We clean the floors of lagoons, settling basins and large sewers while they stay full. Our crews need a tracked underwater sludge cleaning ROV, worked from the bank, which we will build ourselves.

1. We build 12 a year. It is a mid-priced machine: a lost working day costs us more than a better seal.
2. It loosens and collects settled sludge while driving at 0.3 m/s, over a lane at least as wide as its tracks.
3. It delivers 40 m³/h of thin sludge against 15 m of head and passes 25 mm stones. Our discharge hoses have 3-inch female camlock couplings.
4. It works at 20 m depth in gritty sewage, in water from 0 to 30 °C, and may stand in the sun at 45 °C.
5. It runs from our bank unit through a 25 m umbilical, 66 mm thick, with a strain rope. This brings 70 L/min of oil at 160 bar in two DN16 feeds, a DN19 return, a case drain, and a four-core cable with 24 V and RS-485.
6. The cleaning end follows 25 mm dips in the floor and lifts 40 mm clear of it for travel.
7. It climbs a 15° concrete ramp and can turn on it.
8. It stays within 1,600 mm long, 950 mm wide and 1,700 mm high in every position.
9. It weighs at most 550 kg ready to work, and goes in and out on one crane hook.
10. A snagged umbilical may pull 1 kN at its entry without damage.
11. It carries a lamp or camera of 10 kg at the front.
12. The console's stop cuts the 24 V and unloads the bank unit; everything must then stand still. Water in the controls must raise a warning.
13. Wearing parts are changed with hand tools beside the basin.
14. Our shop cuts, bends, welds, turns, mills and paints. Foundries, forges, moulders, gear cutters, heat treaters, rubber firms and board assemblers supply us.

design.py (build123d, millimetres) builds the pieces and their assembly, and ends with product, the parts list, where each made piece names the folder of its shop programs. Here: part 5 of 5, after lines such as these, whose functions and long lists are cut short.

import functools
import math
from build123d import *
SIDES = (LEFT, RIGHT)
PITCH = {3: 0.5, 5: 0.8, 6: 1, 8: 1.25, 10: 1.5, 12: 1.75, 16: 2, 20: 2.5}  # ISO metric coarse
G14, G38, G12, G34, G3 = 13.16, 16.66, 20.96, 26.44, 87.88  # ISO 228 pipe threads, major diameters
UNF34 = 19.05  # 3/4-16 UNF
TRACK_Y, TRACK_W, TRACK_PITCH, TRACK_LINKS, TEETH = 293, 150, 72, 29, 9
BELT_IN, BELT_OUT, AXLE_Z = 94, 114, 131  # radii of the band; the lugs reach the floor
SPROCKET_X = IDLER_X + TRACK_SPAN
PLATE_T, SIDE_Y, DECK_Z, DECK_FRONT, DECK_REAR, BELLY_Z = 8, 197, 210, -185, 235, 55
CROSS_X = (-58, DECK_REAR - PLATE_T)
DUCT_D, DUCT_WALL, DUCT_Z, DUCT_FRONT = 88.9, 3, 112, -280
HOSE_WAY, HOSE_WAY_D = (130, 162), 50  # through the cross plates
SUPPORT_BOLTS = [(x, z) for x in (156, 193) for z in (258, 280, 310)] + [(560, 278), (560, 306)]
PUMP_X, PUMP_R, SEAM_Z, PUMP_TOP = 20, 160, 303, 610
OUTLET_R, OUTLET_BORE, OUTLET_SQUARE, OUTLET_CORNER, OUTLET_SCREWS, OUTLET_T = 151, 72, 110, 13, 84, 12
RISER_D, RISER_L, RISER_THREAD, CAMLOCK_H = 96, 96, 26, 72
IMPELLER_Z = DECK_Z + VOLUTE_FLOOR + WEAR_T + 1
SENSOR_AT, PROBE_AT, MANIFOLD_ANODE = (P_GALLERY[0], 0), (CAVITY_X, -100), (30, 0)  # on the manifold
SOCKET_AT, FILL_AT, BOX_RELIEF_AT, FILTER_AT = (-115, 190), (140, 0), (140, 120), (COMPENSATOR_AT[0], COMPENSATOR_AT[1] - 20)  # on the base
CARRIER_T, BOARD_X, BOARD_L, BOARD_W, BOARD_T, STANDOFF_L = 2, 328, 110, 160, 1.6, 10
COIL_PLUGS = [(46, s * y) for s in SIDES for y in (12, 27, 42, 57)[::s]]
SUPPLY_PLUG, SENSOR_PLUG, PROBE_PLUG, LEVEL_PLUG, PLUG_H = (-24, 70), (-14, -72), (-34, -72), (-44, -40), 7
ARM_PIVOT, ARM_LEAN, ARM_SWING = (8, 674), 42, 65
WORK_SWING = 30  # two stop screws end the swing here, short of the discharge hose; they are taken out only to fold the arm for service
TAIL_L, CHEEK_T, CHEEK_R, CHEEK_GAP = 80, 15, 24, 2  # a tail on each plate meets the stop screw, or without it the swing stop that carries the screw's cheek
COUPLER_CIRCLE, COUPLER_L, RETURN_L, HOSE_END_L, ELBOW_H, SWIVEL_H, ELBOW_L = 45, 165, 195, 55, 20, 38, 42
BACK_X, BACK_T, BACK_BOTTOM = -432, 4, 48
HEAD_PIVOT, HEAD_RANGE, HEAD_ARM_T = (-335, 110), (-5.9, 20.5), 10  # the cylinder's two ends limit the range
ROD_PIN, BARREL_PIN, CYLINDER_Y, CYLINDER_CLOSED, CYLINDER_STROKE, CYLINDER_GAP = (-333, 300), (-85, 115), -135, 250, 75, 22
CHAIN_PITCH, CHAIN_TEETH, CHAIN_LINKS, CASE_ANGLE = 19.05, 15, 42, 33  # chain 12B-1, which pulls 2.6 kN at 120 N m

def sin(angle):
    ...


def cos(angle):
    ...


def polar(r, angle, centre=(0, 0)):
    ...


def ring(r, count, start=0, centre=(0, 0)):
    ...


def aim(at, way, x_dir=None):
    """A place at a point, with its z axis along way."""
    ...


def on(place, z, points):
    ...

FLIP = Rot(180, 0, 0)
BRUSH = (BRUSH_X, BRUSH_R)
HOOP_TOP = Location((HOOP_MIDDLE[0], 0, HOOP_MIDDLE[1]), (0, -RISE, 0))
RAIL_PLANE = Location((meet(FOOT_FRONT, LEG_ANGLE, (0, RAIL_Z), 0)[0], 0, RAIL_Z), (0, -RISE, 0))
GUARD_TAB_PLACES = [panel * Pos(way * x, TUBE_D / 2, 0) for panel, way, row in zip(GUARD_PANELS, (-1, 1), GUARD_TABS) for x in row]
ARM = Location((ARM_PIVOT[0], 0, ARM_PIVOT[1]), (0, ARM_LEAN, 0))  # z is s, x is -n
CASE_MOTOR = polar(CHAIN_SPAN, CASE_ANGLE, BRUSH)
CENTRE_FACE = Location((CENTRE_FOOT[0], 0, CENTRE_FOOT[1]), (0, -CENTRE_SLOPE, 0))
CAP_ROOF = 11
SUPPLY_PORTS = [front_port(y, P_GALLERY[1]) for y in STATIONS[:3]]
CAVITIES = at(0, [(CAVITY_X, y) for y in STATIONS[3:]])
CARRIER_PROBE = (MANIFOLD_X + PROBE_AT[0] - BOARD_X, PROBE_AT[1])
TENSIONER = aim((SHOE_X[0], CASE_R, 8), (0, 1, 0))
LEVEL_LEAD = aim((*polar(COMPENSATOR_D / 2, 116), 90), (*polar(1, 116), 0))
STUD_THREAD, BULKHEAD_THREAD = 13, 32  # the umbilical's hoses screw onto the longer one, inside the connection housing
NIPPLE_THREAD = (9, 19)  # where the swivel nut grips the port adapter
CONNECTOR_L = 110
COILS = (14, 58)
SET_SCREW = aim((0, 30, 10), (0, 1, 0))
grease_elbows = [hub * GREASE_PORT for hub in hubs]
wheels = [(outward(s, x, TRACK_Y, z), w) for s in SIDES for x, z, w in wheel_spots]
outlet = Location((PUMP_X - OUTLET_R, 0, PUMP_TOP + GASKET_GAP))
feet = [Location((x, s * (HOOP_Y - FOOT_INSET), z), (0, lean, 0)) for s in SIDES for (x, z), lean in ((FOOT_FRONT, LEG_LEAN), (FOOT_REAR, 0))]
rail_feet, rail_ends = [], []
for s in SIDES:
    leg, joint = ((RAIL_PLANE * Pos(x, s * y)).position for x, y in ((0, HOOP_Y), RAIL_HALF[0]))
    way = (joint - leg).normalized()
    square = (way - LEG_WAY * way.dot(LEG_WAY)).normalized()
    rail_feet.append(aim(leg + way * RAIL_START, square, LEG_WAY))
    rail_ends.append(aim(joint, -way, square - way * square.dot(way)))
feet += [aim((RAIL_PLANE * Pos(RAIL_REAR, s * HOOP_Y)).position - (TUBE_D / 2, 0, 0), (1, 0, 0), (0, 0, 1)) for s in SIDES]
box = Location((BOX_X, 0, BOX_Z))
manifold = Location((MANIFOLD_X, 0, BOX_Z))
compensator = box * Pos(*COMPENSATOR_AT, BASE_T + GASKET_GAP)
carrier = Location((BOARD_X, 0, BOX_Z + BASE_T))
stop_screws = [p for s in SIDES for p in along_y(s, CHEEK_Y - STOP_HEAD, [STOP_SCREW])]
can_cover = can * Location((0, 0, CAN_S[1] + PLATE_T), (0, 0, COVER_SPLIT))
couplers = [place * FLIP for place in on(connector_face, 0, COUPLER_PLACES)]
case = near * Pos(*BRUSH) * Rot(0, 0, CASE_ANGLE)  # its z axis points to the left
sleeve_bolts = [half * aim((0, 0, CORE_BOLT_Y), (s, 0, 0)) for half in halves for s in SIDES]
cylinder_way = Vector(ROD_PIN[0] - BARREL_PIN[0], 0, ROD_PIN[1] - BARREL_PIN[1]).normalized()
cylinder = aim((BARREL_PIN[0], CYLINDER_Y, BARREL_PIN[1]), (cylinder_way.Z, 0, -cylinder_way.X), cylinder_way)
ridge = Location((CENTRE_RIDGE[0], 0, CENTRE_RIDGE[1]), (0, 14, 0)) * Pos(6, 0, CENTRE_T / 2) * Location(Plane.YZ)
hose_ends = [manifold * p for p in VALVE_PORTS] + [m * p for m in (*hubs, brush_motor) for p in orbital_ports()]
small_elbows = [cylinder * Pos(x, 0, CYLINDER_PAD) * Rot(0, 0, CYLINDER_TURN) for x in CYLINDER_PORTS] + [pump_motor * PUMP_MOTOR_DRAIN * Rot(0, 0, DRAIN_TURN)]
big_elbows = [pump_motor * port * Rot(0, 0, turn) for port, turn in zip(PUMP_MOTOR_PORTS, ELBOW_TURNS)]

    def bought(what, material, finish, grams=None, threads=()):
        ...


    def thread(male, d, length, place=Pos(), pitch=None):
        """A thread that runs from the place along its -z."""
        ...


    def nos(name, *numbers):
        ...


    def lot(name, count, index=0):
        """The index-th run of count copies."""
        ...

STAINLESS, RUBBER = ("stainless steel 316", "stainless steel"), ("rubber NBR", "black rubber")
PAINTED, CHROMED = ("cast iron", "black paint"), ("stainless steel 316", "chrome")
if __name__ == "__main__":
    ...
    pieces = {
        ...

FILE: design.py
        "Drain plug": bought("screw plug DIN910 G1/4 with seal", STAINLESS[0], "dark grey paint", threads=[thread(True, G14, 11)]),
        "Screw plug": bought("screw plug DIN908 G1/4 with seal", *STAINLESS, threads=[thread(True, G14, 12)]),
        "Bleed plug": bought("screw plug G1/4 with O-ring", *STAINLESS, threads=[thread(True, G14, CAP_ROOF)]),
        "Gallery plug": bought("screw plug DIN908 G1/2 with seal", *STAINLESS, threads=[thread(True, G12, 12)]),
        "Camlock": bought("male camlock adapter 3 inch, type F, G3, with thread sealant", "brass", "brass", threads=[thread(True, G3, 22, pitch=2.309)]),
        "Proportional valve": bought("proportional 4/3 cartridge valve for cavity 08-4 with two coils 24 V 0.8 A, 250 bar", "steel", "black paint", 620, [thread(True, UNF34, 10.5)]),
        "Relief valve": bought("relief cartridge valve for cavity 08-2, set to 175 bar", "steel", "zinc steel", 150, [thread(True, UNF34, 10.5)]),
        "Pressure sensor": bought("pressure sensor 250 bar, G1/4, 5 V, 0.5 to 4.5 V", *STAINLESS, 60, [thread(True, G14, 9)]),
        "Leak probe": bought("water leak probe M8, two electrodes", *STAINLESS, 12, [thread(True, 8, 7)]),
        "Quick coupling": bought("flat-face hydraulic quick coupling ISO 16028 DN12 with G1/2 adapter and hose tail, 250 bar", *CHROMED, threads=[thread(True, G12, STUD_THREAD)]),
        "Bulkhead coupling": bought("flat-face hydraulic quick coupling ISO 16028 DN12 with G1/2 bulkhead adapter and hose tail, 250 bar", *CHROMED, threads=[thread(True, G12, BULKHEAD_THREAD)]),
        "Return coupling": bought("flat-face hydraulic quick coupling ISO 16028 DN19, 100 L/min, with G3/4 adapter and hose tail, 250 bar", *CHROMED, threads=[thread(True, G34, STUD_THREAD)]),
        "Return bulkhead coupling": bought("flat-face hydraulic quick coupling ISO 16028 DN19, 100 L/min, with G3/4 bulkhead adapter and hose tail, 250 bar", *CHROMED, threads=[thread(True, G34, BULKHEAD_THREAD)]),
        "Subsea connector": bought("subsea bulkhead socket M16 with plug, for the 24 V supply and the bus, 4 poles, 10 A", "rubber CR", "black rubber", 140, [thread(True, 16, 14, pitch=1.5)]),
        "Cable coupler": bought("subsea feed-through M16, wet-mate at both ends, with plug, 4 poles, 10 A", "rubber CR", "black rubber", 170, [thread(True, 16, 14, pitch=1.5)]),
        "Hose end": bought("hydraulic hose end DN6 with G3/8 adapter", *CHROMED, threads=[thread(True, G38, 12)]),
        "Small hose elbow": bought("adjustable hydraulic hose elbow DN6, G1/4", *CHROMED, threads=[thread(True, G14, 11)]),
        "Port adapter": bought("hydraulic adapter G1/2 to G1/2 with a 60 degree cone", *CHROMED, threads=[thread(True, G12, 11), thread(True, G12, 11, Pos(0, 0, NIPPLE_THREAD[1]))]),
        "Large hose elbow": bought("hydraulic hose elbow DN12 with a G1/2 swivel nut", *CHROMED, threads=[thread(False, G12, 10, Pos(0, 0, NIPPLE_THREAD[1]))]),
        "Brush sprocket": bought("sprocket 12B-1, 15 teeth, bore 40, keyway 12, tapped M6", "steel C45", "steel", threads=[thread(False, 6, 10, SET_SCREW)]),
        "Set screw": bought("ISO4026 M6x10, thread lock", *STAINLESS),
        "Motor sprocket": bought("sprocket 12B-1, 15 teeth, bore 25, keyway 8", "steel C45", "steel"),
        "Roller chain": bought(f"roller chain 12B-1, simplex, {CHAIN_LINKS} pitches", "steel", "steel", 920),
        "Brush sleeve left": bought("nylon roller brush 300 x 390, bore 170, rows in a right-hand helix", "PA6", "white plastic", 5600),
        "Brush sleeve right": bought("nylon roller brush 300 x 390, bore 170, rows in a left-hand helix", "PA6", "white plastic", 5600),
        **dict.fromkeys(("Suction hose", "Suction hose cuff"), bought("corrugated rubber suction hose DN90 with plain cuffs", *RUBBER)),
        "Hose clip": bought("bolted hose clip 98 to 103", *STAINLESS),
    }

    # ------------------------------------------------------------ bodies and joints

    HANDS = ("left", "right")
    wheel_names = [f"{hand} {kind}" for hand in HANDS for kind in ("idler", "front roller", "middle roller", "rear roller")]
    wheel_copies = ["Idler-1", *lot("Road roller", 3), "Idler-2", *lot("Road roller", 3, 1)]
    axle_copies = ["Idler axle-1", *lot("Roller axle", 3), "Idler axle-2", *lot("Roller axle", 3, 1)]
    hood_plates = [*lot("Head arm", 2), *lot("Head lug", 2), "Case bracket left-1", "Case bracket right-1"]
    shells, bulkheads = ["Housing shell-1", "Housing window shell-1"], [*lot("Bulkhead coupling", 3), "Return bulkhead coupling-1", "Cable coupler-1"]
    bodies = {
        "chassis": ["Deck-1"],
        **{f"{hand} sprocket": [*(f"{name}-{i + 1}" for name in ("Sprocket shaft", "Track sprocket", "Bearing lock nut", "Shaft end cap", "Track motor shaft")),
                                *lot("Taper roller bearing cone", 2, i), *lot("Sprocket screw", 6, i)] for i, hand in enumerate(HANDS)},
        **{name: [wheel_copies[i], *lot("Wheel bush", 2, i)] for i, name in enumerate(wheel_names)},
        "impeller": ["Impeller-1", "Impeller shim-1", "Impeller washer-1", "Impeller screw-1", "Pump shaft-1", "Pump coupling-1", "Pump motor shaft-1", "Bearing lock nut-3",
                     *lot("Pump key", 2), *lot("Taper roller bearing cone", 2, 2), *lot("Mechanical seal head", 2)],
        "head": ["Hood-1", "Head back plate-1", *hood_plates, "Head brace-1", "Head rib-1", *lot("Hood end rib", 2), *lot("Head cheek", 2), "Suction spigot-1", "Suction hose cuff-2", "Hose clip-2", *lot("Tab", 2, 3), "Bracket bridge-1", *lot("Pivot bush", 2),
                 "Hood centre plate-1", *lot("Centre plate screw", 3), "Accessory bracket-1", *lot("Accessory bolt", 2), "Floor skirt-1", "Skirt strip-1", *lot("Skirt screw", 6), *lot("Skirt nut", 6),
                 "Chain case left-1", "Chain case right-1", *lot("Case dowel", 2), *lot("Case screw", 10), "Screw plug-8", "Roller chain-1", *lot("Brush bearing housing", 2), *lot("Brush housing screw", 8),
                 *lot("Brush bearing outer ring", 2), *lot("Brush oil seal", 2), *lot("Brush water seal", 2), *lot("Brush housing O-ring", 2), "Motor adapter-1", "Adapter O-ring-1", "Orbital motor O-ring-3", "Brush motor-1",
                 *lot("Brush motor bolt", 2), *lot("Case bolt", 2), *lot("Case sleeve", 2), *lot("Case nut", 2), *lot("Sprocket guide ring", 2), *lot("Chain shoe", 2), "Shoe screw-1", "Sealing nut-1",
                 *nos("Hose end", 13, 14), *nos("Anode", 3, 4), *nos("Anode screw", 3, 4), *lot("Anode washer", 2), *nos("Anode nut", 2, 3), "Cylinder pin-2", "Keeper washer-2", "Keeper screw-2"],
        "brush": ["Brush shaft-1", "Sprocket key-1", "Brush sprocket-1", "Set screw-1", "Brush sleeve left-1", "Brush sleeve right-1", *lot("Sleeve bolt", 4), *lot("Sleeve nut", 4), *lot("Core disc", 4),
                  *(copy for name in ("Brush bearing inner ring", "Sleeve O-ring", "Seal sleeve", "Brush key", "Core hub", "Brush core", "Core washer", "Core screw") for copy in lot(name, 2))],
        "brush motor rotor": ["Brush motor shaft-1", "Motor sprocket-1"],
        "cylinder barrel": ["Lift cylinder barrel-1", *lot("Small hose elbow", 2)],
        "cylinder rod": ["Lift cylinder rod-1"],
        "arm": ["Arm plate left-1", "Arm plate right-1", "Arm cross tube-1", "Arm beam-1", *lot("Beam sleeve", 2), *lot("Stop pin", 2), *lot("Ear screw", 2), *lot("Arm bush", 2), "Housing saddle-1", *lot("Saddle bolt", 2),
                *lot("Saddle nut", 2), *shells, "Housing end ring-1", "Connector plate-1", *lot("Connector plate screw", 8), "Housing flange-1", *lot("Housing cover", 2), "Umbilical grommet-1",
                *lot("Housing flange bolt", 10), *lot("Housing flange nut", 10), *bulkheads, "Rope eye-1", "Rope eye nut-1"],
        **{f"{hand} stop screw": [f"Stop screw-{i + 1}"] for i, hand in enumerate(HANDS)},
    }

    def xyz(v):
        return [round(c, 3) for c in (v.position if isinstance(v, Location) else v)]

    def hinge(name, base, body, point, axis=(0, -1, 0), **more):
        return {"name": name, "type": "hinge", "on": base, "moves": body, "at": xyz(point), "axis": list(axis), **more}

    def in_plane(point, y=0):
        return (point[0], y, point[1])

    unscrewed = {f"{hand} stop screw": 360 * CHEEK_T / PITCH[20] for hand in HANDS}
    joints = [
        *[hinge(f"{hand} track", "chassis", f"{hand} sprocket", (SPROCKET_X, s * TRACK_Y, AXLE_Z)) for hand, s in zip(HANDS, SIDES)],
        *[hinge(name, "chassis", name, place) for name, (place, _) in zip(wheel_names, wheels)],
        hinge("impeller", "chassis", "impeller", (PUMP_X, 0, IMPELLER_Z), (0, 0, -1)),
        hinge("head lift", "chassis", "head", in_plane(HEAD_PIVOT), (0, 1, 0), range=list(HEAD_RANGE), flexes="Suction hose-1"),  # it turns on two pins, and the hose bends with it
        hinge("brush", "head", "brush", in_plane(BRUSH)),
        hinge("brush motor", "head", "brush motor rotor", in_plane(CASE_MOTOR)),
        hinge("cylinder swing", "chassis", "cylinder barrel", in_plane(BARREL_PIN, CYLINDER_Y), (0, 1, 0)),
        {"name": "cylinder stroke", "type": "slide", "on": "cylinder barrel", "moves": "cylinder rod", "at": xyz(in_plane(ROD_PIN, CYLINDER_Y)), "axis": xyz(cylinder_way)},
        *[{"name": name, "type": "screw", "on": "chassis", "moves": name, "at": xyz(place), "axis": xyz(-place.z_axis.direction), "pitch": PITCH[20], "range": [0, turn], "comes_out": True,
           "holds_by": [f"Stop screw-{i + 1}", f"Stop cheek-{i + 1}"]} for i, (place, (name, turn)) in enumerate(zip(stop_screws, unscrewed.items()))],
        hinge("umbilical arm", "chassis", "arm", in_plane(ARM_PIVOT), (0, 1, 0), range=[-ARM_SWING, 0], after=unscrewed, holds_by="load"),
    ]

    def joined(how, firsts, seconds):
        """Each of the first copies with each of the second."""
        return [[a, b, how] for a in ([firsts] if isinstance(firsts, str) else firsts) for b in ([seconds] if isinstance(seconds, str) else seconds)]

    joins = [
        *joined("weld", lot("Chassis side plate", 2), [*lot("Cross plate", 2), "Deck-1", "Rear tie-1"]),
        *joined("weld", "Deck-1", [*lot("Cross plate", 2), "Suction bend-1", *lot("Foot web", 2)]),
        *joined("weld", "Suction duct-1", ["Cross plate-1", "Suction bend-1"]),
        *joined("weld", "Cross plate-1", lot("Cylinder lug", 2)),
        *joined("weld", "Outlet flange-1", "Outlet riser-1"),
        *joined("weld", "Box wall-1", "Box wall-2"),
        *joined("weld", lot("Box wall", 2), lot("Box flange", 2)),
        *joined("weld", "Hoop-1", lot("Tab", 3)),
        *joined("weld", "Guard rail-1", [*lot("Rail end", 2), *lot("Tab", 3, 1), *lot("Foot plate", 2, 2)]),
        *joined("weld", "Arm cross tube-1", ["Arm plate left-1", "Arm plate right-1", "Arm beam-1"]),
        *joined("weld", "Arm beam-1", lot("Beam sleeve", 2)),
        *joined("weld", "Housing shell-1", ["Housing window shell-1", "Housing saddle-1"]),
        *joined("weld", shells, ["Housing end ring-1", "Housing flange-1"]),
        *joined("weld", "Hood-1", ["Head back plate-1", *lot("Hood end rib", 2), *hood_plates]),
        *joined("weld", "Head back plate-1", [*lot("Head cheek", 2), *hood_plates, "Suction spigot-1"]),
        *joined("weld", "Head brace-1", ["Head arm-1", *lot("Head lug", 2)]),
        *joined("weld", "Head rib-1", ["Head back plate-1", "Head arm-2", "Head lug-1", *hood_plates[4:]]),
        *joined("weld", "Bracket bridge-1", hood_plates[4:]),
        *joined("weld", "Hood centre plate-1", "Accessory bracket-1"),
        *joined("press", "Pump bearing housing-1", lot("Taper roller bearing cup", 2, 2)),
        *joined("press", "Pump shaft-1", [*lot("Taper roller bearing cone", 2, 2), *lot("Mechanical seal head", 2)]),
        *joined("press", "Seal plate-1", lot("Mechanical seal cup", 2)),
        *joined("press", "Board carrier-1", lot("Board standoff", 6)),  # clinched: their heads sink into the sheet
        *joined("press", "Chain case right-1", lot("Case dowel", 2)),
        *joined("press", "Chain case left-1", "Sprocket guide ring-1"),
        *joined("press", "Motor adapter-1", "Sprocket guide ring-2"),
        *joined("press", "Brush shaft-1", lot("Brush bearing inner ring", 2)),
    ]
    for i, hand in enumerate(HANDS):
        n = i + 1
        joins += [
            *joined("weld", f"Chassis side plate-{n}", lot("Foot pad", 2, i)),
            *joined("weld", f"Foot pad-{2 * i + 1}", f"Foot web-{n}"),
            *joined("weld", f"Foot pad-{2 * i + 2}", "Rear tie-1"),
            *joined("weld", f"Box support-{n}", f"Support rib-{n}"),
            *joined("weld", f"Hoop-{n}", [*lot("Foot plate", 2, i), f"Foot pad-{5 + i}", f"Rail pad-{n}", f"Arm bracket {hand}-1", f"Swing stop-{n}", f"Lifting lug-{n}"]),
            *joined("weld", f"Swing stop-{n}", f"Stop cheek-{n}"),
            *joined("weld", f"Arm plate {hand}-1", f"Stop pin-{n}"),
            *joined("weld", f"Rail end-{n}", f"Rail plate-{n}"),
            *joined("weld", f"Head cheek-{n}", f"Hood end rib-{n}"),
            *joined("weld", f"Head arm-{n}", f"Tab-{7 + i}"),
            *joined("weld", lot("Core disc", 2, i), [f"Core hub-{n}", f"Brush core-{n}"]),
            *joined("press", f"Track hub-{n}", [*lot("Taper roller bearing cup", 2, i), f"Hub seal-{n}"]),
            *joined("press", f"Sprocket shaft-{n}", [*lot("Taper roller bearing cone", 2, i), f"Shaft end cap-{n}"]),
            *joined("press", f"Brush bearing housing-{n}", [f"Brush oil seal-{n}", f"Brush water seal-{n}"]),
            *joined("press", f"Outer bearing ring-{n}", f"Outer bush-{n}"),
            *joined("press", f"Arm plate {hand}-1", f"Arm bush-{n}"),
            *joined("press", f"Head arm-{n}", f"Pivot bush-{n}"),
            *joined("press", f"Suction hose cuff-{n}", ("Suction duct-1", "Suction spigot-1")[i]),  # pushed on by hand, and held by its clip
            *joined("clamp", f"Hose clip-{n}", f"Suction hose cuff-{n}"),
        ]
    for i, wheel in enumerate(wheel_copies):
        joins += joined("press", wheel, lot("Wheel bush", 2, i))

    # ------------------------------------------------------------ order of assembly

    ABOVE, BELOW, FRONT, REAR, PORT, STARBOARD = (Vector(*v) for v in ((0, 0, 1), (0, 0, -1), (-1, 0, 0), (1, 0, 0), (0, -1, 0), (0, 1, 0)))

    def put(copies, way=None, travel=60, **more):
        """One step; way is a direction, or a place whose z axis gives it."""
        step = {"put": [copies] if isinstance(copies, str) else list(copies), **more}
        return step if way is None else {**step, "from": xyz(way.z_axis.direction if isinstance(way, Location) else way), "travel": travel}

    def each(copies, places, travel=60):
        return [put(copy, place, travel) for copy, place in zip(copies, places)]

    def tucked(copies, way, travel, side):
        """What goes in under a ledge: from the side, then along its axis."""
        return put(copies, path=[xyz(way * travel), xyz(side * 150)])

    def round_the_box(name, way):
        return [tucked(nos(name, *range(a + 1, b + 1)), way, 30, side) for a, b, side in ((0, 6, PORT), (6, 12, STARBOARD), (12, 22, FRONT), (22, 32, REAR))]

    def group(name, *steps):
        return {"group": name, "steps": list(steps)}

    def both(name, count, travel=60, first=0, inward=False):
        """A run of copies from the left, and the next run from the right."""
        return [put(lot(name, count, first + i), way * (-1 if inward else 1), travel) for i, way in enumerate((PORT, STARBOARD))]

    def taper_bearing(k):
        return nos("Taper roller bearing cup", k) + nos("Taper roller bearing cone", k)

    def mechanical_seal(k):
        return [f"Mechanical seal {part}-{k}" for part in ("head", "seat", "cup")]

    def wheel_steps(i, out):
        return group(wheel_names[i], put(wheel_copies[i]), put(f"Wheel bush-{2 * i + 1}", out), put(f"Wheel bush-{2 * i + 2}", -out), put(axle_copies[i], out, 180))

    def track_steps(i, hand, out):
        n, wheel_groups = i + 1, ["@" + name for name in wheel_names[4 * i:4 * i + 4]]
        return [
            group(f"{hand} hub", put(f"Track hub-{n}"), put(taper_bearing(2 * i + 1), out), put(f"Hub seal-{n}", out), put(f"Sprocket shaft-{n}", out, 110), put(taper_bearing(2 * i + 2), -out),
                  put(f"Bearing lock nut-{n}", -out), put(f"Shaft end cap-{n}", out)),
            *[wheel_steps(k, out) for k in range(4 * i, 4 * i + 4)],
            group(f"{hand} tensioner", put(f"Idler yoke-{n}"), put(f"Tension screw-{n}", FRONT, 130), put(f"Tension nut-{2 * i + 1}", REAR, 80), put(f"Tension block-{n}", REAR, 80), put(f"Tension nut-{2 * i + 2}", REAR),
                  put(f"Idler fork arm-{2 * i + 2}", -out), put(lot("Yoke screw", 2, 2 * i + 1), -out), put(wheel_groups[0], out, 180), put(f"Idler fork arm-{2 * i + 1}", out), put(lot("Yoke screw", 2, 2 * i), out)),
            group(f"{hand} outer plate", put(f"Outer bearing ring-{n}"), put(f"Outer bush-{n}", out), put(f"Track outer plate {hand}-1", out), put(lot("Outer ring screw", 4, i), out)),
            group(f"{hand} track unit", put(f"Track inner plate-{n}"), put(f"@{hand} hub", -out, 200), put(lot("Hub screw", 6, i), out, 110), put(f"Grease elbow-{n}", grease_elbows[i], 20),
                  put(f"Grease tube-{n}", -out, 100), put(f"Grease nipple-{n}", -out, 20), put(f"Track sprocket-{n}", out, 100), put(lot("Sprocket screw", 6, i), out),
                  put(f"Orbital motor O-ring-{n}", -out), put([f"Track motor-{n}", f"Track motor shaft-{n}"], -out, 80), put(lot("Track motor bolt", 2, i), -out, 190), put(f"@{hand} tensioner", out, 180),
                  *[put(name, BELOW, 120) for name in wheel_groups[1:]], put(lot("Frame spacer", 2, i), ABOVE), put(lot("Inner frame screw", 7, i), -out),
                  put(f"Track belt-{n}", in_place="wound"),  # levered on from the side with the idler slid back, then tensioned
                  put(f"@{hand} outer plate", out), put(lot("Outer frame screw", 7, i), out), put(f"Track cover {hand}-1", out), put(lot("Cover washer", 3, i), out), put(lot("Cover screw", 3, i), out)),
            put(f"@{hand} track unit", out, 220), put(lot("Track bolt washer", 4, i), -out, 20), put(lot("Track bolt", 4, i), -out, 30), put(nos("Hose end", 9 + 2 * i, 10 + 2 * i), FRONT, 30),
        ]

    def brush_steps(i, hand, out):
        n = i + 1
        return [
            group(f"{hand} brush half", put(f"Core hub-{n}"), *each(lot("Core disc", 2, i), [out, out]), put(f"Brush core-{n}", -out, 330), put(f"Brush sleeve {hand}-1", out, 420),
                  *each(lot("Sleeve bolt", 2, i), sleeve_bolts[2 * i:], 100), *each(lot("Sleeve nut", 2, i), [p * FLIP for p in sleeve_bolts[2 * i:]], 30)),
            put(f"@{hand} brush half", out, 420), put(f"Core washer-{n}", out, 300), put(f"Core screw-{n}", out, 320),
        ]

    along_arm, along_case = ARM.z_axis.direction, case.x_axis.direction
    rail_way, hood_way = RAIL_PLANE.x_axis.direction, Vector(cos(CASE_ANGLE), 0, sin(CASE_ANGLE))
    guard_tabs = [HOOP_TOP * p for p in GUARD_TAB_PLACES]
    order = [
        put("Deck-1"), put("Suction bend-1", BELOW), put(lot("Cross plate", 2), BELOW), put("Suction duct-1", FRONT, 360), *both("Chassis side plate", 1), put(lot("Cylinder lug", 2), FRONT, 320),
        put(lot("Foot web", 2), ABOVE), put("Rear tie-1", ABOVE), *each(lot("Foot pad", 4), feet), put("Tie-down bar-1", ABOVE, 100), put(lot("Tie-down bolt", 2), STARBOARD, 30),
        *[group(f"{hand} box support", put(f"Box support-{i + 1}"), put(f"Support rib-{i + 1}", (PORT, STARBOARD)[i])) for i, hand in enumerate(HANDS)],
        put("@left box support", PORT), put("@right box support", STARBOARD), *both("Support bolt", len(SUPPORT_BOLTS)),
        put("Anode screw-2", PORT), put("Anode-2", STARBOARD), put("Anode nut-1", STARBOARD),
        put(lot("Grommet", 2), in_place="opened"),  # squeezed into their holes, where they spring open
        *track_steps(0, "left", PORT), *track_steps(1, "right", STARBOARD),

        group("pump rotor", put("Pump shaft-1"), put("Impeller shim-1", BELOW), put(lot("Pump key", 2), REAR)),
        group("bearing housing", put("Pump bearing housing-1"), put(lot("Jacket O-ring", 2), in_place="opened")),
        group("back plate", put("Seal plate-1"), put(lot("Seal plate O-ring", 2), in_place="opened")),
        group("volute", put("Pump volute-1"), put("Wear plate-1", ABOVE, 90), put(lot("Wear plate screw", 4), ABOVE, 110), put("Volute O-ring-1", ABOVE), put("Suction O-ring-1", BELOW)),
        group("outlet", put("Outlet flange-1"), put("Outlet riser-1", ABOVE)),
        group("pump", put("Pump jacket-1"), put("@bearing housing", ABOVE, 320), put(lot("Bearing housing screw", 4), ABOVE), put(taper_bearing(5), BELOW, 130), put("@pump rotor", BELOW, 300),
              put(taper_bearing(6), ABOVE, 140), put("Bearing lock nut-3", ABOVE, 120), put(mechanical_seal(1), BELOW, 130), put("@back plate", BELOW, 100),
              put(lot("Seal plate screw", 4), BELOW, 80), put(mechanical_seal(2), BELOW, 100), put("Impeller-1", BELOW), put("Impeller washer-1", BELOW), put("Impeller screw-1", BELOW),
              put("@volute", BELOW, 100), *[tucked(f"Casing screw-{k + 1}", BELOW, 41, Vector(*way)) for k, way in enumerate(ring(1, 4))],
              put("Oil pipe-1", STARBOARD, 170), put("Oil pipe nut-1", STARBOARD), put("Oil pipe cap-1", STARBOARD), put("Pump coupling-1", ABOVE, 110), put("Pump motor O-ring-1", ABOVE), put(["Pump motor-1", "Pump motor shaft-1"], ABOVE, 80),
              *[tucked(f"Pump motor screw-{k + 1}", ABOVE, 31, Vector(*way)) for k, way in enumerate(ring(1, 4, 45))],
              put(lot("Eye bolt", 2), ABOVE), put("Drain plug-1", FRONT), put("Outlet gasket-1", ABOVE), put("@outlet", ABOVE), put("Data plate-1", FRONT), put(lot("Outlet bolt", 4), ABOVE), put("Camlock-1", ABOVE),
              *each(lot("Port adapter", 2) + lot("Large hose elbow", 2) + ["Small hose elbow-3"], 2 * big_elbows + small_elbows[2:], 30)),
        put("@pump", ABOVE, 150), put(lot("Pump bolt", 4), BELOW, 40),

        group("box body", put("Box flange-1"), put("Box wall-1", REAR), put("Box wall-2", FRONT), put("Box flange-2", ABOVE)),
        group("valve driver", put("Board carrier-1"), put(lot("Board standoff", 6), BELOW), put("Valve driver board-1", ABOVE), put(lot("Board screw", 6), ABOVE), put("Leak probe-1", ABOVE), put("Probe nut-1", BELOW)),
        group("lid", put("Box lid-1"), put("Cap ring-1", BELOW), put("Cap gasket-1", ABOVE), put("Bleed cap-1", ABOVE), put(lot("Bonded seal", 6), ABOVE), put(lot("Cap screw", 6), ABOVE)),
        group("valve box", put("Manifold-1"), *both("Gallery plug", 2), put(lot("Screw plug", 5), REAR), put(["Screw plug-6", *lot("Gallery plug", 2, 2)], ABOVE), put("Screw plug-7", STARBOARD),
              put("Anode-1", BELOW), put("Anode screw-1", BELOW), put("Manifold O-ring-1", ABOVE), put("Box base-1", ABOVE),
              put("@valve driver", ABOVE), put(lot("Base screw", 8), ABOVE), put([*lot("Proportional valve", 4), "Relief valve-1", "Pressure sensor-1"], ABOVE, 90), put(["Subsea connector-1", "Box relief valve-1", "Fill coupling-1", "Compensator filter-1"], BELOW),
              put("Compensator gasket-1", ABOVE), put("Compensator-1", ABOVE), put(lot("Compensator screw", 4), BELOW),
              put(["Return coupling-1", *lot("Quick coupling", 2), *lot("Hose end", 8)], FRONT, 30), put("Box gasket-1", ABOVE, 260), put("@box body", ABOVE, 260), *round_the_box("Lower flange screw", ABOVE), put("Box gasket-2", ABOVE),
              put("@lid", path=[[0, 0, 12], [0, 620, 0]]), put("Lid frame-1", ABOVE), put(lot("Lid screw", 32), ABOVE), *round_the_box("Lid nut", BELOW),
              put("Bleed plug-1", ABOVE)),  # oil is pumped in from below until no air comes here, and then 1.7 L more
        put("@valve box", ABOVE, 500), *both("Manifold bolt", 2, 30),

        *[group(f"{hand} hoop", put(f"Hoop-{i + 1}"), *each(lot("Foot plate", 2, i), [f * FLIP for f in feet[2 * i:]]), put(f"Foot pad-{5 + i}", feet[4 + i]), put(f"Rail pad-{i + 1}", rail_feet[i]), put(f"Arm bracket {hand}-1", FRONT),
                *each([f"Swing stop-{i + 1}", f"Stop cheek-{i + 1}"], 2 * [(STARBOARD, PORT)[i]]),
                put(f"Lifting lug-{i + 1}", ABOVE), *([put(lot("Tab", 3), guard_tabs[0].y_axis.direction)] if hand == "left" else [])) for i, hand in enumerate(HANDS)],
        group("frame", put("Guard rail-1"), *each(lot("Rail end", 2), rail_ends), *each(nos("Foot plate", 5, 6) + lot("Rail plate", 2), [f * FLIP for f in feet[4:] + rail_feet]), put(lot("Tab", 3, 1), guard_tabs[3].y_axis.direction),
              put("@left hoop", path=[[-60, 0, 0], [0, 0, 600]]), put("@right hoop", path=[[-60, 0, 0], [0, 0, 600]]), *[put(lot("Foot bolt", 4, k), feet[k], 22) for k in (4, 5)],
              *[put(lot("Rail bolt", 2, k), place, 18) for k, place in enumerate(rail_feet)]),
        put("@frame", path=[[0, 0, 20], [28, 0, 0], [0, 0, 900]]), *[put(lot("Foot bolt", 4, k), feet[k], 30) for k in range(4)],
        put("Box guard-1", guard_tabs[0].z_axis.direction + guard_tabs[3].z_axis.direction), put(lot("Guard screw", 3), guard_tabs[0]), put(lot("Guard screw", 3, 1), guard_tabs[3]),

        group("connection housing", put("Housing end ring-1"), put("Housing window shell-1", STARBOARD), put("Housing shell-1", PORT), put("Housing flange-1", along_arm), put("Housing saddle-1", ARM.x_axis.direction),
              put("Connector plate-1", -along_arm), put(lot("Connector plate screw", 8), -along_arm, 30), put("Rope eye-1", along_arm, 340), put("Rope eye nut-1", -along_arm),
              put(bulkheads, -along_arm), put("Housing cover-1", along_arm), put("Umbilical grommet-1", -can_cover.y_axis.direction, 100),
              put("Housing cover-2", -can_cover.y_axis.direction, 130), put(lot("Housing flange bolt", 10), along_arm), put(lot("Housing flange nut", 10), -along_arm, 20)),
        group("umbilical arm", put("Arm cross tube-1"), put("Arm plate left-1", PORT), put("Arm plate right-1", STARBOARD), put("Arm beam-1", along_arm), put(lot("Beam sleeve", 2), STARBOARD, 100),
              *both("Stop pin", 1), *both("Arm bush", 1), put(lot("Ear screw", 2), PORT), *both("Arm shim", 1), *both("Arm pin", 1), *both("Arm shim", 1, first=2, inward=True),
              *both("Arm pin washer", 1, inward=True), *both("Arm pin nut", 1, inward=True), put("@connection housing", -ARM.x_axis.direction, 80), put(lot("Saddle bolt", 2), STARBOARD, 150), put(lot("Saddle nut", 2), PORT)),
        put("@umbilical arm", Vector(-sin(30), 0, cos(30)), 400), *both("Arm pin screw", 1), tucked("Stop screw-1", STARBOARD, 33, REAR), tucked("Stop screw-2", PORT, 33, REAR),

        group("lift cylinder", put(["Lift cylinder barrel-1", "Lift cylinder rod-1"]), put(lot("Small hose elbow", 2), cylinder, 30)),
        group("suction hose", put(["Suction hose-1", *lot("Suction hose cuff", 2)]), put("Hose clip-1", REAR), put("Hose clip-2", FRONT)),
        tucked("@lift cylinder", FRONT, 80, cylinder_way), put("Cylinder pin-1", STARBOARD, 45), put("Keeper washer-1", PORT, 15), put("Keeper screw-1", PORT, 20),
        put("@suction hose", FRONT),

        group("left case half", put("Chain case left-1"), put("Sprocket guide ring-1", STARBOARD)),
        group("brush drive", put("Brush shaft-1"), put("Sprocket key-1", along_case), put("Brush sprocket-1", PORT, 170), put("Set screw-1", case * SET_SCREW, 30),
              put("Chain case right-1", STARBOARD, 170), put(lot("Case dowel", 2), PORT), put("Motor sprocket-1", PORT),
              put("Roller chain-1", in_place="wound"), put(lot("Chain shoe", 2), PORT), put("@left case half", PORT, 170), put(lot("Case screw", 10), PORT), put("Sealing nut-1", case * TENSIONER),
              put("Shoe screw-1", case * TENSIONER), *both("Brush housing O-ring", 1, 140), *both("Brush bearing housing", 1, 140), *both("Brush housing screw", 4, 130),
              *[put(nos("Brush bearing inner ring", k) + nos("Brush bearing outer ring", k), way, 90) for k, way in ((1, PORT), (2, STARBOARD))], put(lot("Sleeve O-ring", 2), in_place="opened"), *both("Seal sleeve", 1, 80),
              *both("Brush oil seal", 1, 80), *both("Brush water seal", 1, 80), put(lot("Brush key", 2), along_case)),
        group("brush motor", put("Motor adapter-1"), put("Adapter O-ring-1", in_place="opened"), put("Sprocket guide ring-2", PORT), put("Orbital motor O-ring-3", STARBOARD),
              put(["Brush motor-1", "Brush motor shaft-1"], STARBOARD, 70), put(lot("Brush motor bolt", 2), STARBOARD, 150)),
        group("cylinder lugs", put("Head brace-1"), put(lot("Head lug", 2), STARBOARD, 80)),
        group("centre plate", put("Hood centre plate-1"), put("Accessory bracket-1", ABOVE), put(lot("Accessory bolt", 2), ridge * FLIP)),
        group("head", put("Hood-1"), put("Head back plate-1", REAR), *both("Hood end rib", 1), *both("Head cheek", 1), put("Suction spigot-1", REAR), put("Head rib-1", REAR),
              put(hood_plates[:2] + hood_plates[4:], hood_way), put("@cylinder lugs", hood_way, 120), put([*lot("Tab", 2, 3), "Bracket bridge-1"], CENTRE_FACE), put(lot("Anode washer", 2), FRONT),
              put(nos("Anode screw", 3, 4), FRONT), put(nos("Anode", 3, 4), REAR), put(nos("Anode nut", 2, 3), REAR),
              *both("Pivot bush", 1, 30, inward=True), put("Floor skirt-1", FRONT), put("Skirt strip-1", FRONT), put(lot("Skirt screw", 6), FRONT), put(lot("Skirt nut", 6), REAR),
              put("@brush drive", -along_case, 320), tucked("@brush motor", STARBOARD, 31.4, along_case), tucked("Case bolt-1", STARBOARD, 95, ABOVE), tucked("Case bolt-2", STARBOARD, 95, REAR),
              *[tucked(f"{name}-{k}", PORT, 30, side) for name in ("Case sleeve", "Case nut") for k, side in ((1, ABOVE), (2, REAR))], tucked("Screw plug-8", PORT, 25, ABOVE),
              put(nos("Hose end", 13, 14), hose_ends[-1], 30), put("@centre plate", CENTRE_FACE), put(lot("Centre plate screw", 3), CENTRE_FACE),
              *brush_steps(0, "left", PORT), *brush_steps(1, "right", STARBOARD)),
        put("@head", FRONT, 200), put(nos("Pivot shim", 3, 4), BELOW), *both("Pivot shim", 1, 200), *both("Pivot pin", 1, 200), *both("Pivot screw", 1, 30, inward=True),
        put("Cylinder pin-2", STARBOARD), put("Keeper washer-2", PORT, 15), put("Keeper screw-2", PORT, 25),
    ]

    # ------------------------------------------------------------ hoses and cables

    def cable(d, first, last, *between, bodies=("chassis", "chassis"), carried=0):
        """A hose or cable from one fitting's tip to another's; the first `carried` points between move with its start."""
        points = [first.position, *map(Vector, between), last.position]
        ways = [first.z_axis.direction, *((b - a).normalized() + (c - b).normalized() for a, b, c in zip(points, points[1:], points[2:])), -last.z_axis.direction]
        owners = [bodies[0]] * (carried + 1) + ["chassis"] * (len(between) - carried) + [bodies[1]]
        return {"d": d, "finish": "black rubber", "through": [[body, xyz(point), xyz(way.normalized())] for body, point, way in zip(owners, points, ways)]}

    def lane(k):
        """The k-th of four places in the two grommets; the bundle makes a quarter turn between them."""
        return [(x + PLATE_T / 2, *polar(r, turn + 90 * k, HOSE_WAY)) for x, r, turn in ((CROSS_X[1], 11.5, 135), (sum(CROSS_X) / 2, 20, 90), (CROSS_X[0], 11.5, 45))]

    supply_ports = [manifold * p for p in SUPPLY_PORTS]
    tails = [p * Pos(0, 0, RETURN_L if p in (couplers[4], supply_ports[0]) else COUPLER_L) for p in couplers[1:] + supply_ports]
    ferrules = [p * Pos(0, 0, HOSE_END_L) for p in hose_ends]
    elbow_tips = [p * Location((0, ELBOW_L, high), (-90, 0, 0)) for elbows, high in ((small_elbows, ELBOW_H), (big_elbows, SWIVEL_H)) for p in elbows]
    coil_tips = [manifold * p * aim((-30, 0, z + 30), (-1, 0, 0)) for p in CAVITIES[:4] for z in COILS]
    *coil_plugs, supply_plug, sensor_plug, probe_plug, level_plug = on(carrier, STANDOFF_L + BOARD_T + PLUG_H, COIL_PLUGS + [SUPPLY_PLUG, SENSOR_PLUG, PROBE_PLUG, LEVEL_PLUG])
    from_arm = {"bodies": ("arm", "chassis")}

    # Oil: the power pack on the bank gives 70 L/min at 160 bar through the umbilical, which ends at the connection housing; its strain rope is shackled to the eye there.
    #   Manifold: 25 L/min by the second pressure hose; relief valve; one proportional valve each for left track, right track, brush and lift.
    #   Lift: the cylinder only pulls, at most 900 N m and 10 degrees a second. The centred spool holds the head; at "lower" it floats, and the brush follows the floor under 0.55 to 0.9 kN of the head's weight.
    # 24 V, 4 A: from the console through the four-core cable (24 V, 0 V, RS-485 A, B) to J1 and the 5 A fuse of the valve driver board.
    #   Eight coils of 0.8 A, one of each valve at a time: MOSFETs Q1 to Q8, plugs J2 to J9, two cores each.
    # 5 V, 0.1 A: regulator on the board, for controller, bus driver, pressure sensor (J10, three cores), leak probe (J11, two cores) and the compensator's level sensor (J13, three cores).
    # The stop button on the console cuts the 24 V and unloads the pack: the spools centre by their springs and stop every axis.
    cables = [
        cable(25, tails[3], tails[4], (-37, -127, 746), (-71, -147, 709), (-133, -207, 612), (-140, -243, 503), (-81, -247, 416), (9, -227, 374), (78, -205, 365), **from_arm),
        cable(20, tails[1], tails[5], (-77, -53, 813), (-130, -80, 757), (-214, -156, 586), (-166, -208, 483), (-48, -228, 430), (104, -174, 382), **from_arm),
        cable(18, elbow_tips[3], tails[6], (30, 58, 804), (-36, 39, 703), (-74, -48, 648), (-112, -149, 579), (-79, -225, 489), (82, -203, 417), (169, -93, 381)),
        cable(14, tails[2], elbow_tips[2], (2, -23, 813), (-50, 24, 772), (-48, 57, 723), **from_arm),
        cable(18, tails[0], elbow_tips[4], (-29, 20, 801), (-20, 106, 724), (97, 148, 750), **from_arm),
        *[cable(13, ferrules[2 * i + k], ferrules[8 + 2 * i + k], (246 + 22 * k, s * 32, 318 - 14 * k), (268 + 22 * k, s * (60 - 15 * k), 212), (350 + 12 * k, s * (110 - 30 * k), 138))
          for i, s in enumerate(SIDES) for k in range(2)],
        cable(13, ferrules[4], ferrules[13], (278, 85, 354), (300, 124, 210), *lane(0), (-118, 126, 181), (-187, 120, 231), bodies=("chassis", "head")),
        cable(13, ferrules[5], ferrules[12], (275, 78, 326), (289, 103, 196), *lane(1), (-113, 115, 171), (-189, 89, 232), bodies=("chassis", "head")),
        cable(13, ferrules[6], elbow_tips[1], (277, 141, 356), (299, 149, 210), *lane(3), (-141, 126, 158), (-220, 86, 193), (-247, 6, 273), (-240, -49, 307), bodies=("chassis", "cylinder barrel")),
        cable(13, ferrules[7], elbow_tips[0], (288, 128, 312), (298, 138, 189), *lane(2), (-126, 115, 157), (-189, 77, 187), (-218, 8, 252), (-201, -57, 278), bodies=("chassis", "cylinder barrel")),
        cable(10, couplers[0] * Pos(0, 0, CONNECTOR_L), box * Pos(*SOCKET_AT) * FLIP * Pos(0, 0, CONNECTOR_L), (154, 54, 898), (57, 117, 801), (20, 112, 709), (86, 134, 624), (143, 177, 458),
              (168, 172, 315), (241, 181, 232), carried=2, **from_arm),
        cable(7, box * Pos(*SOCKET_AT, 14), supply_plug, (299, 160, 462), (302, 100, 468)),
        *[cable(4, tip, plug, (plug.position.X + 8, (tip.position.Y + plug.position.Y) / 2, tip.position.Z + 2)) for tip, plug in zip(coil_tips, coil_plugs)],
        cable(4, manifold * Pos(*SENSOR_AT, 55), sensor_plug, (468, -10, 530), (405, -5, 522), (340, -22, 490), (318, -58, 462)),
        cable(4, carrier * Pos(*CARRIER_PROBE, CARRIER_T + 26), probe_plug, (415, -72, 470), (345, -60, 476), (300, -62, 462)),
        cable(4, compensator * LEVEL_LEAD * Pos(0, 0, 10), level_plug, (286, -50, 486)),
    ]

    def drive(joint, by, rated, peak, speed):
        return {"joint": joint, "by": by, "rated": rated, "peak": peak, "speed": speed}

    product = {
        "name": "tracked underwater sludge cleaning ROV",
        "yearly": 12,
        "pieces": pieces,
        "bodies": bodies,
        "joins": joins,
        "joints": joints,
        "stops": [{"joint": "umbilical arm", "at": 0, "between": ["Stop pin-1", "Hoop-1"]}, {"joint": "umbilical arm", "at": -ARM_SWING, "between": ["Arm plate left-1", "Swing stop-1"]}],
        "loops": [{"between": ["cylinder rod", "head"], "at": xyz(in_plane(ROD_PIN, CYLINDER_Y)), "axis": [0, 1, 0]}],
        "couples": [{"follows": "brush motor", "drive": "brush", "between": ["Motor sprocket-1", "Brush sprocket-1"], "belt": "Roller chain-1"},
                    *[{"follows": name, "drive": f"{HANDS[i // 4]} track", "between": [wheel_copies[i], f"Track sprocket-{i // 4 + 1}"], "belt": f"Track belt-{i // 4 + 1}"} for i, name in enumerate(wheel_names)]],
        "rolls": {"along": [-1, 0, 0], "wheels": []},  # it runs on its belts: no wheel touches the floor
        "drives": [*[drive(f"{hand} track", [f"Track motor-{i + 1}", f"Track motor shaft-{i + 1}"], 300, 380, 168) for i, hand in enumerate(HANDS)],
                   drive("head lift", ["Lift cylinder barrel-1", "Lift cylinder rod-1"], 600, 900, 10),
                   drive("brush", ["Brush motor-1", "Brush motor shaft-1"], 120, 150, 720),
                   drive("impeller", ["Pump motor-1", "Pump motor shaft-1"], 45, 52, 11400)],
        "tools": [{"on": "Accessory bracket-1", "at": xyz(ridge * Pos(0, 20, PLATE_T / 2)), "payload_kg": 10}],  # for a lamp, camera or sonar; an estimate
        "cables": cables,
        "tolerances": {"together": [["Chain case left", "Chain case right"]]},
        "order": order,
        "show": [{"move": {"head lift": 18, "umbilical arm": 2 - WORK_SWING}, "seconds": 1.5},
                 {"move": {"head lift": 0, "umbilical arm": 0, "brush": 360, "impeller": 1080}, "seconds": 1.5},
                 {"move": {"left track": 360, "right track": 360, "roll": TEETH * TRACK_PITCH, "brush": 1800, "impeller": 5400}, "seconds": 3, "steady": True}],
        "spec": {"grams": 420000,
                 "volts": 24, "depth_m": 20, "size": [1450, 830, 1400], "mates": [["Outlet riser-1", "G3"]],
                 "loads": [{"in": "Manifold-1", "bar": 175}, {"in": "Pump jacket-1", "bar": 3}],
                 "flows": [{"of": "water", "bar": 3, "in": [BACK_X + 20, 0, DUCT_Z], "out": xyz(outlet * Pos(0, 0, OUTLET_T + RISER_L + CAMLOCK_H - 5)), "bore": 35}]},
    }
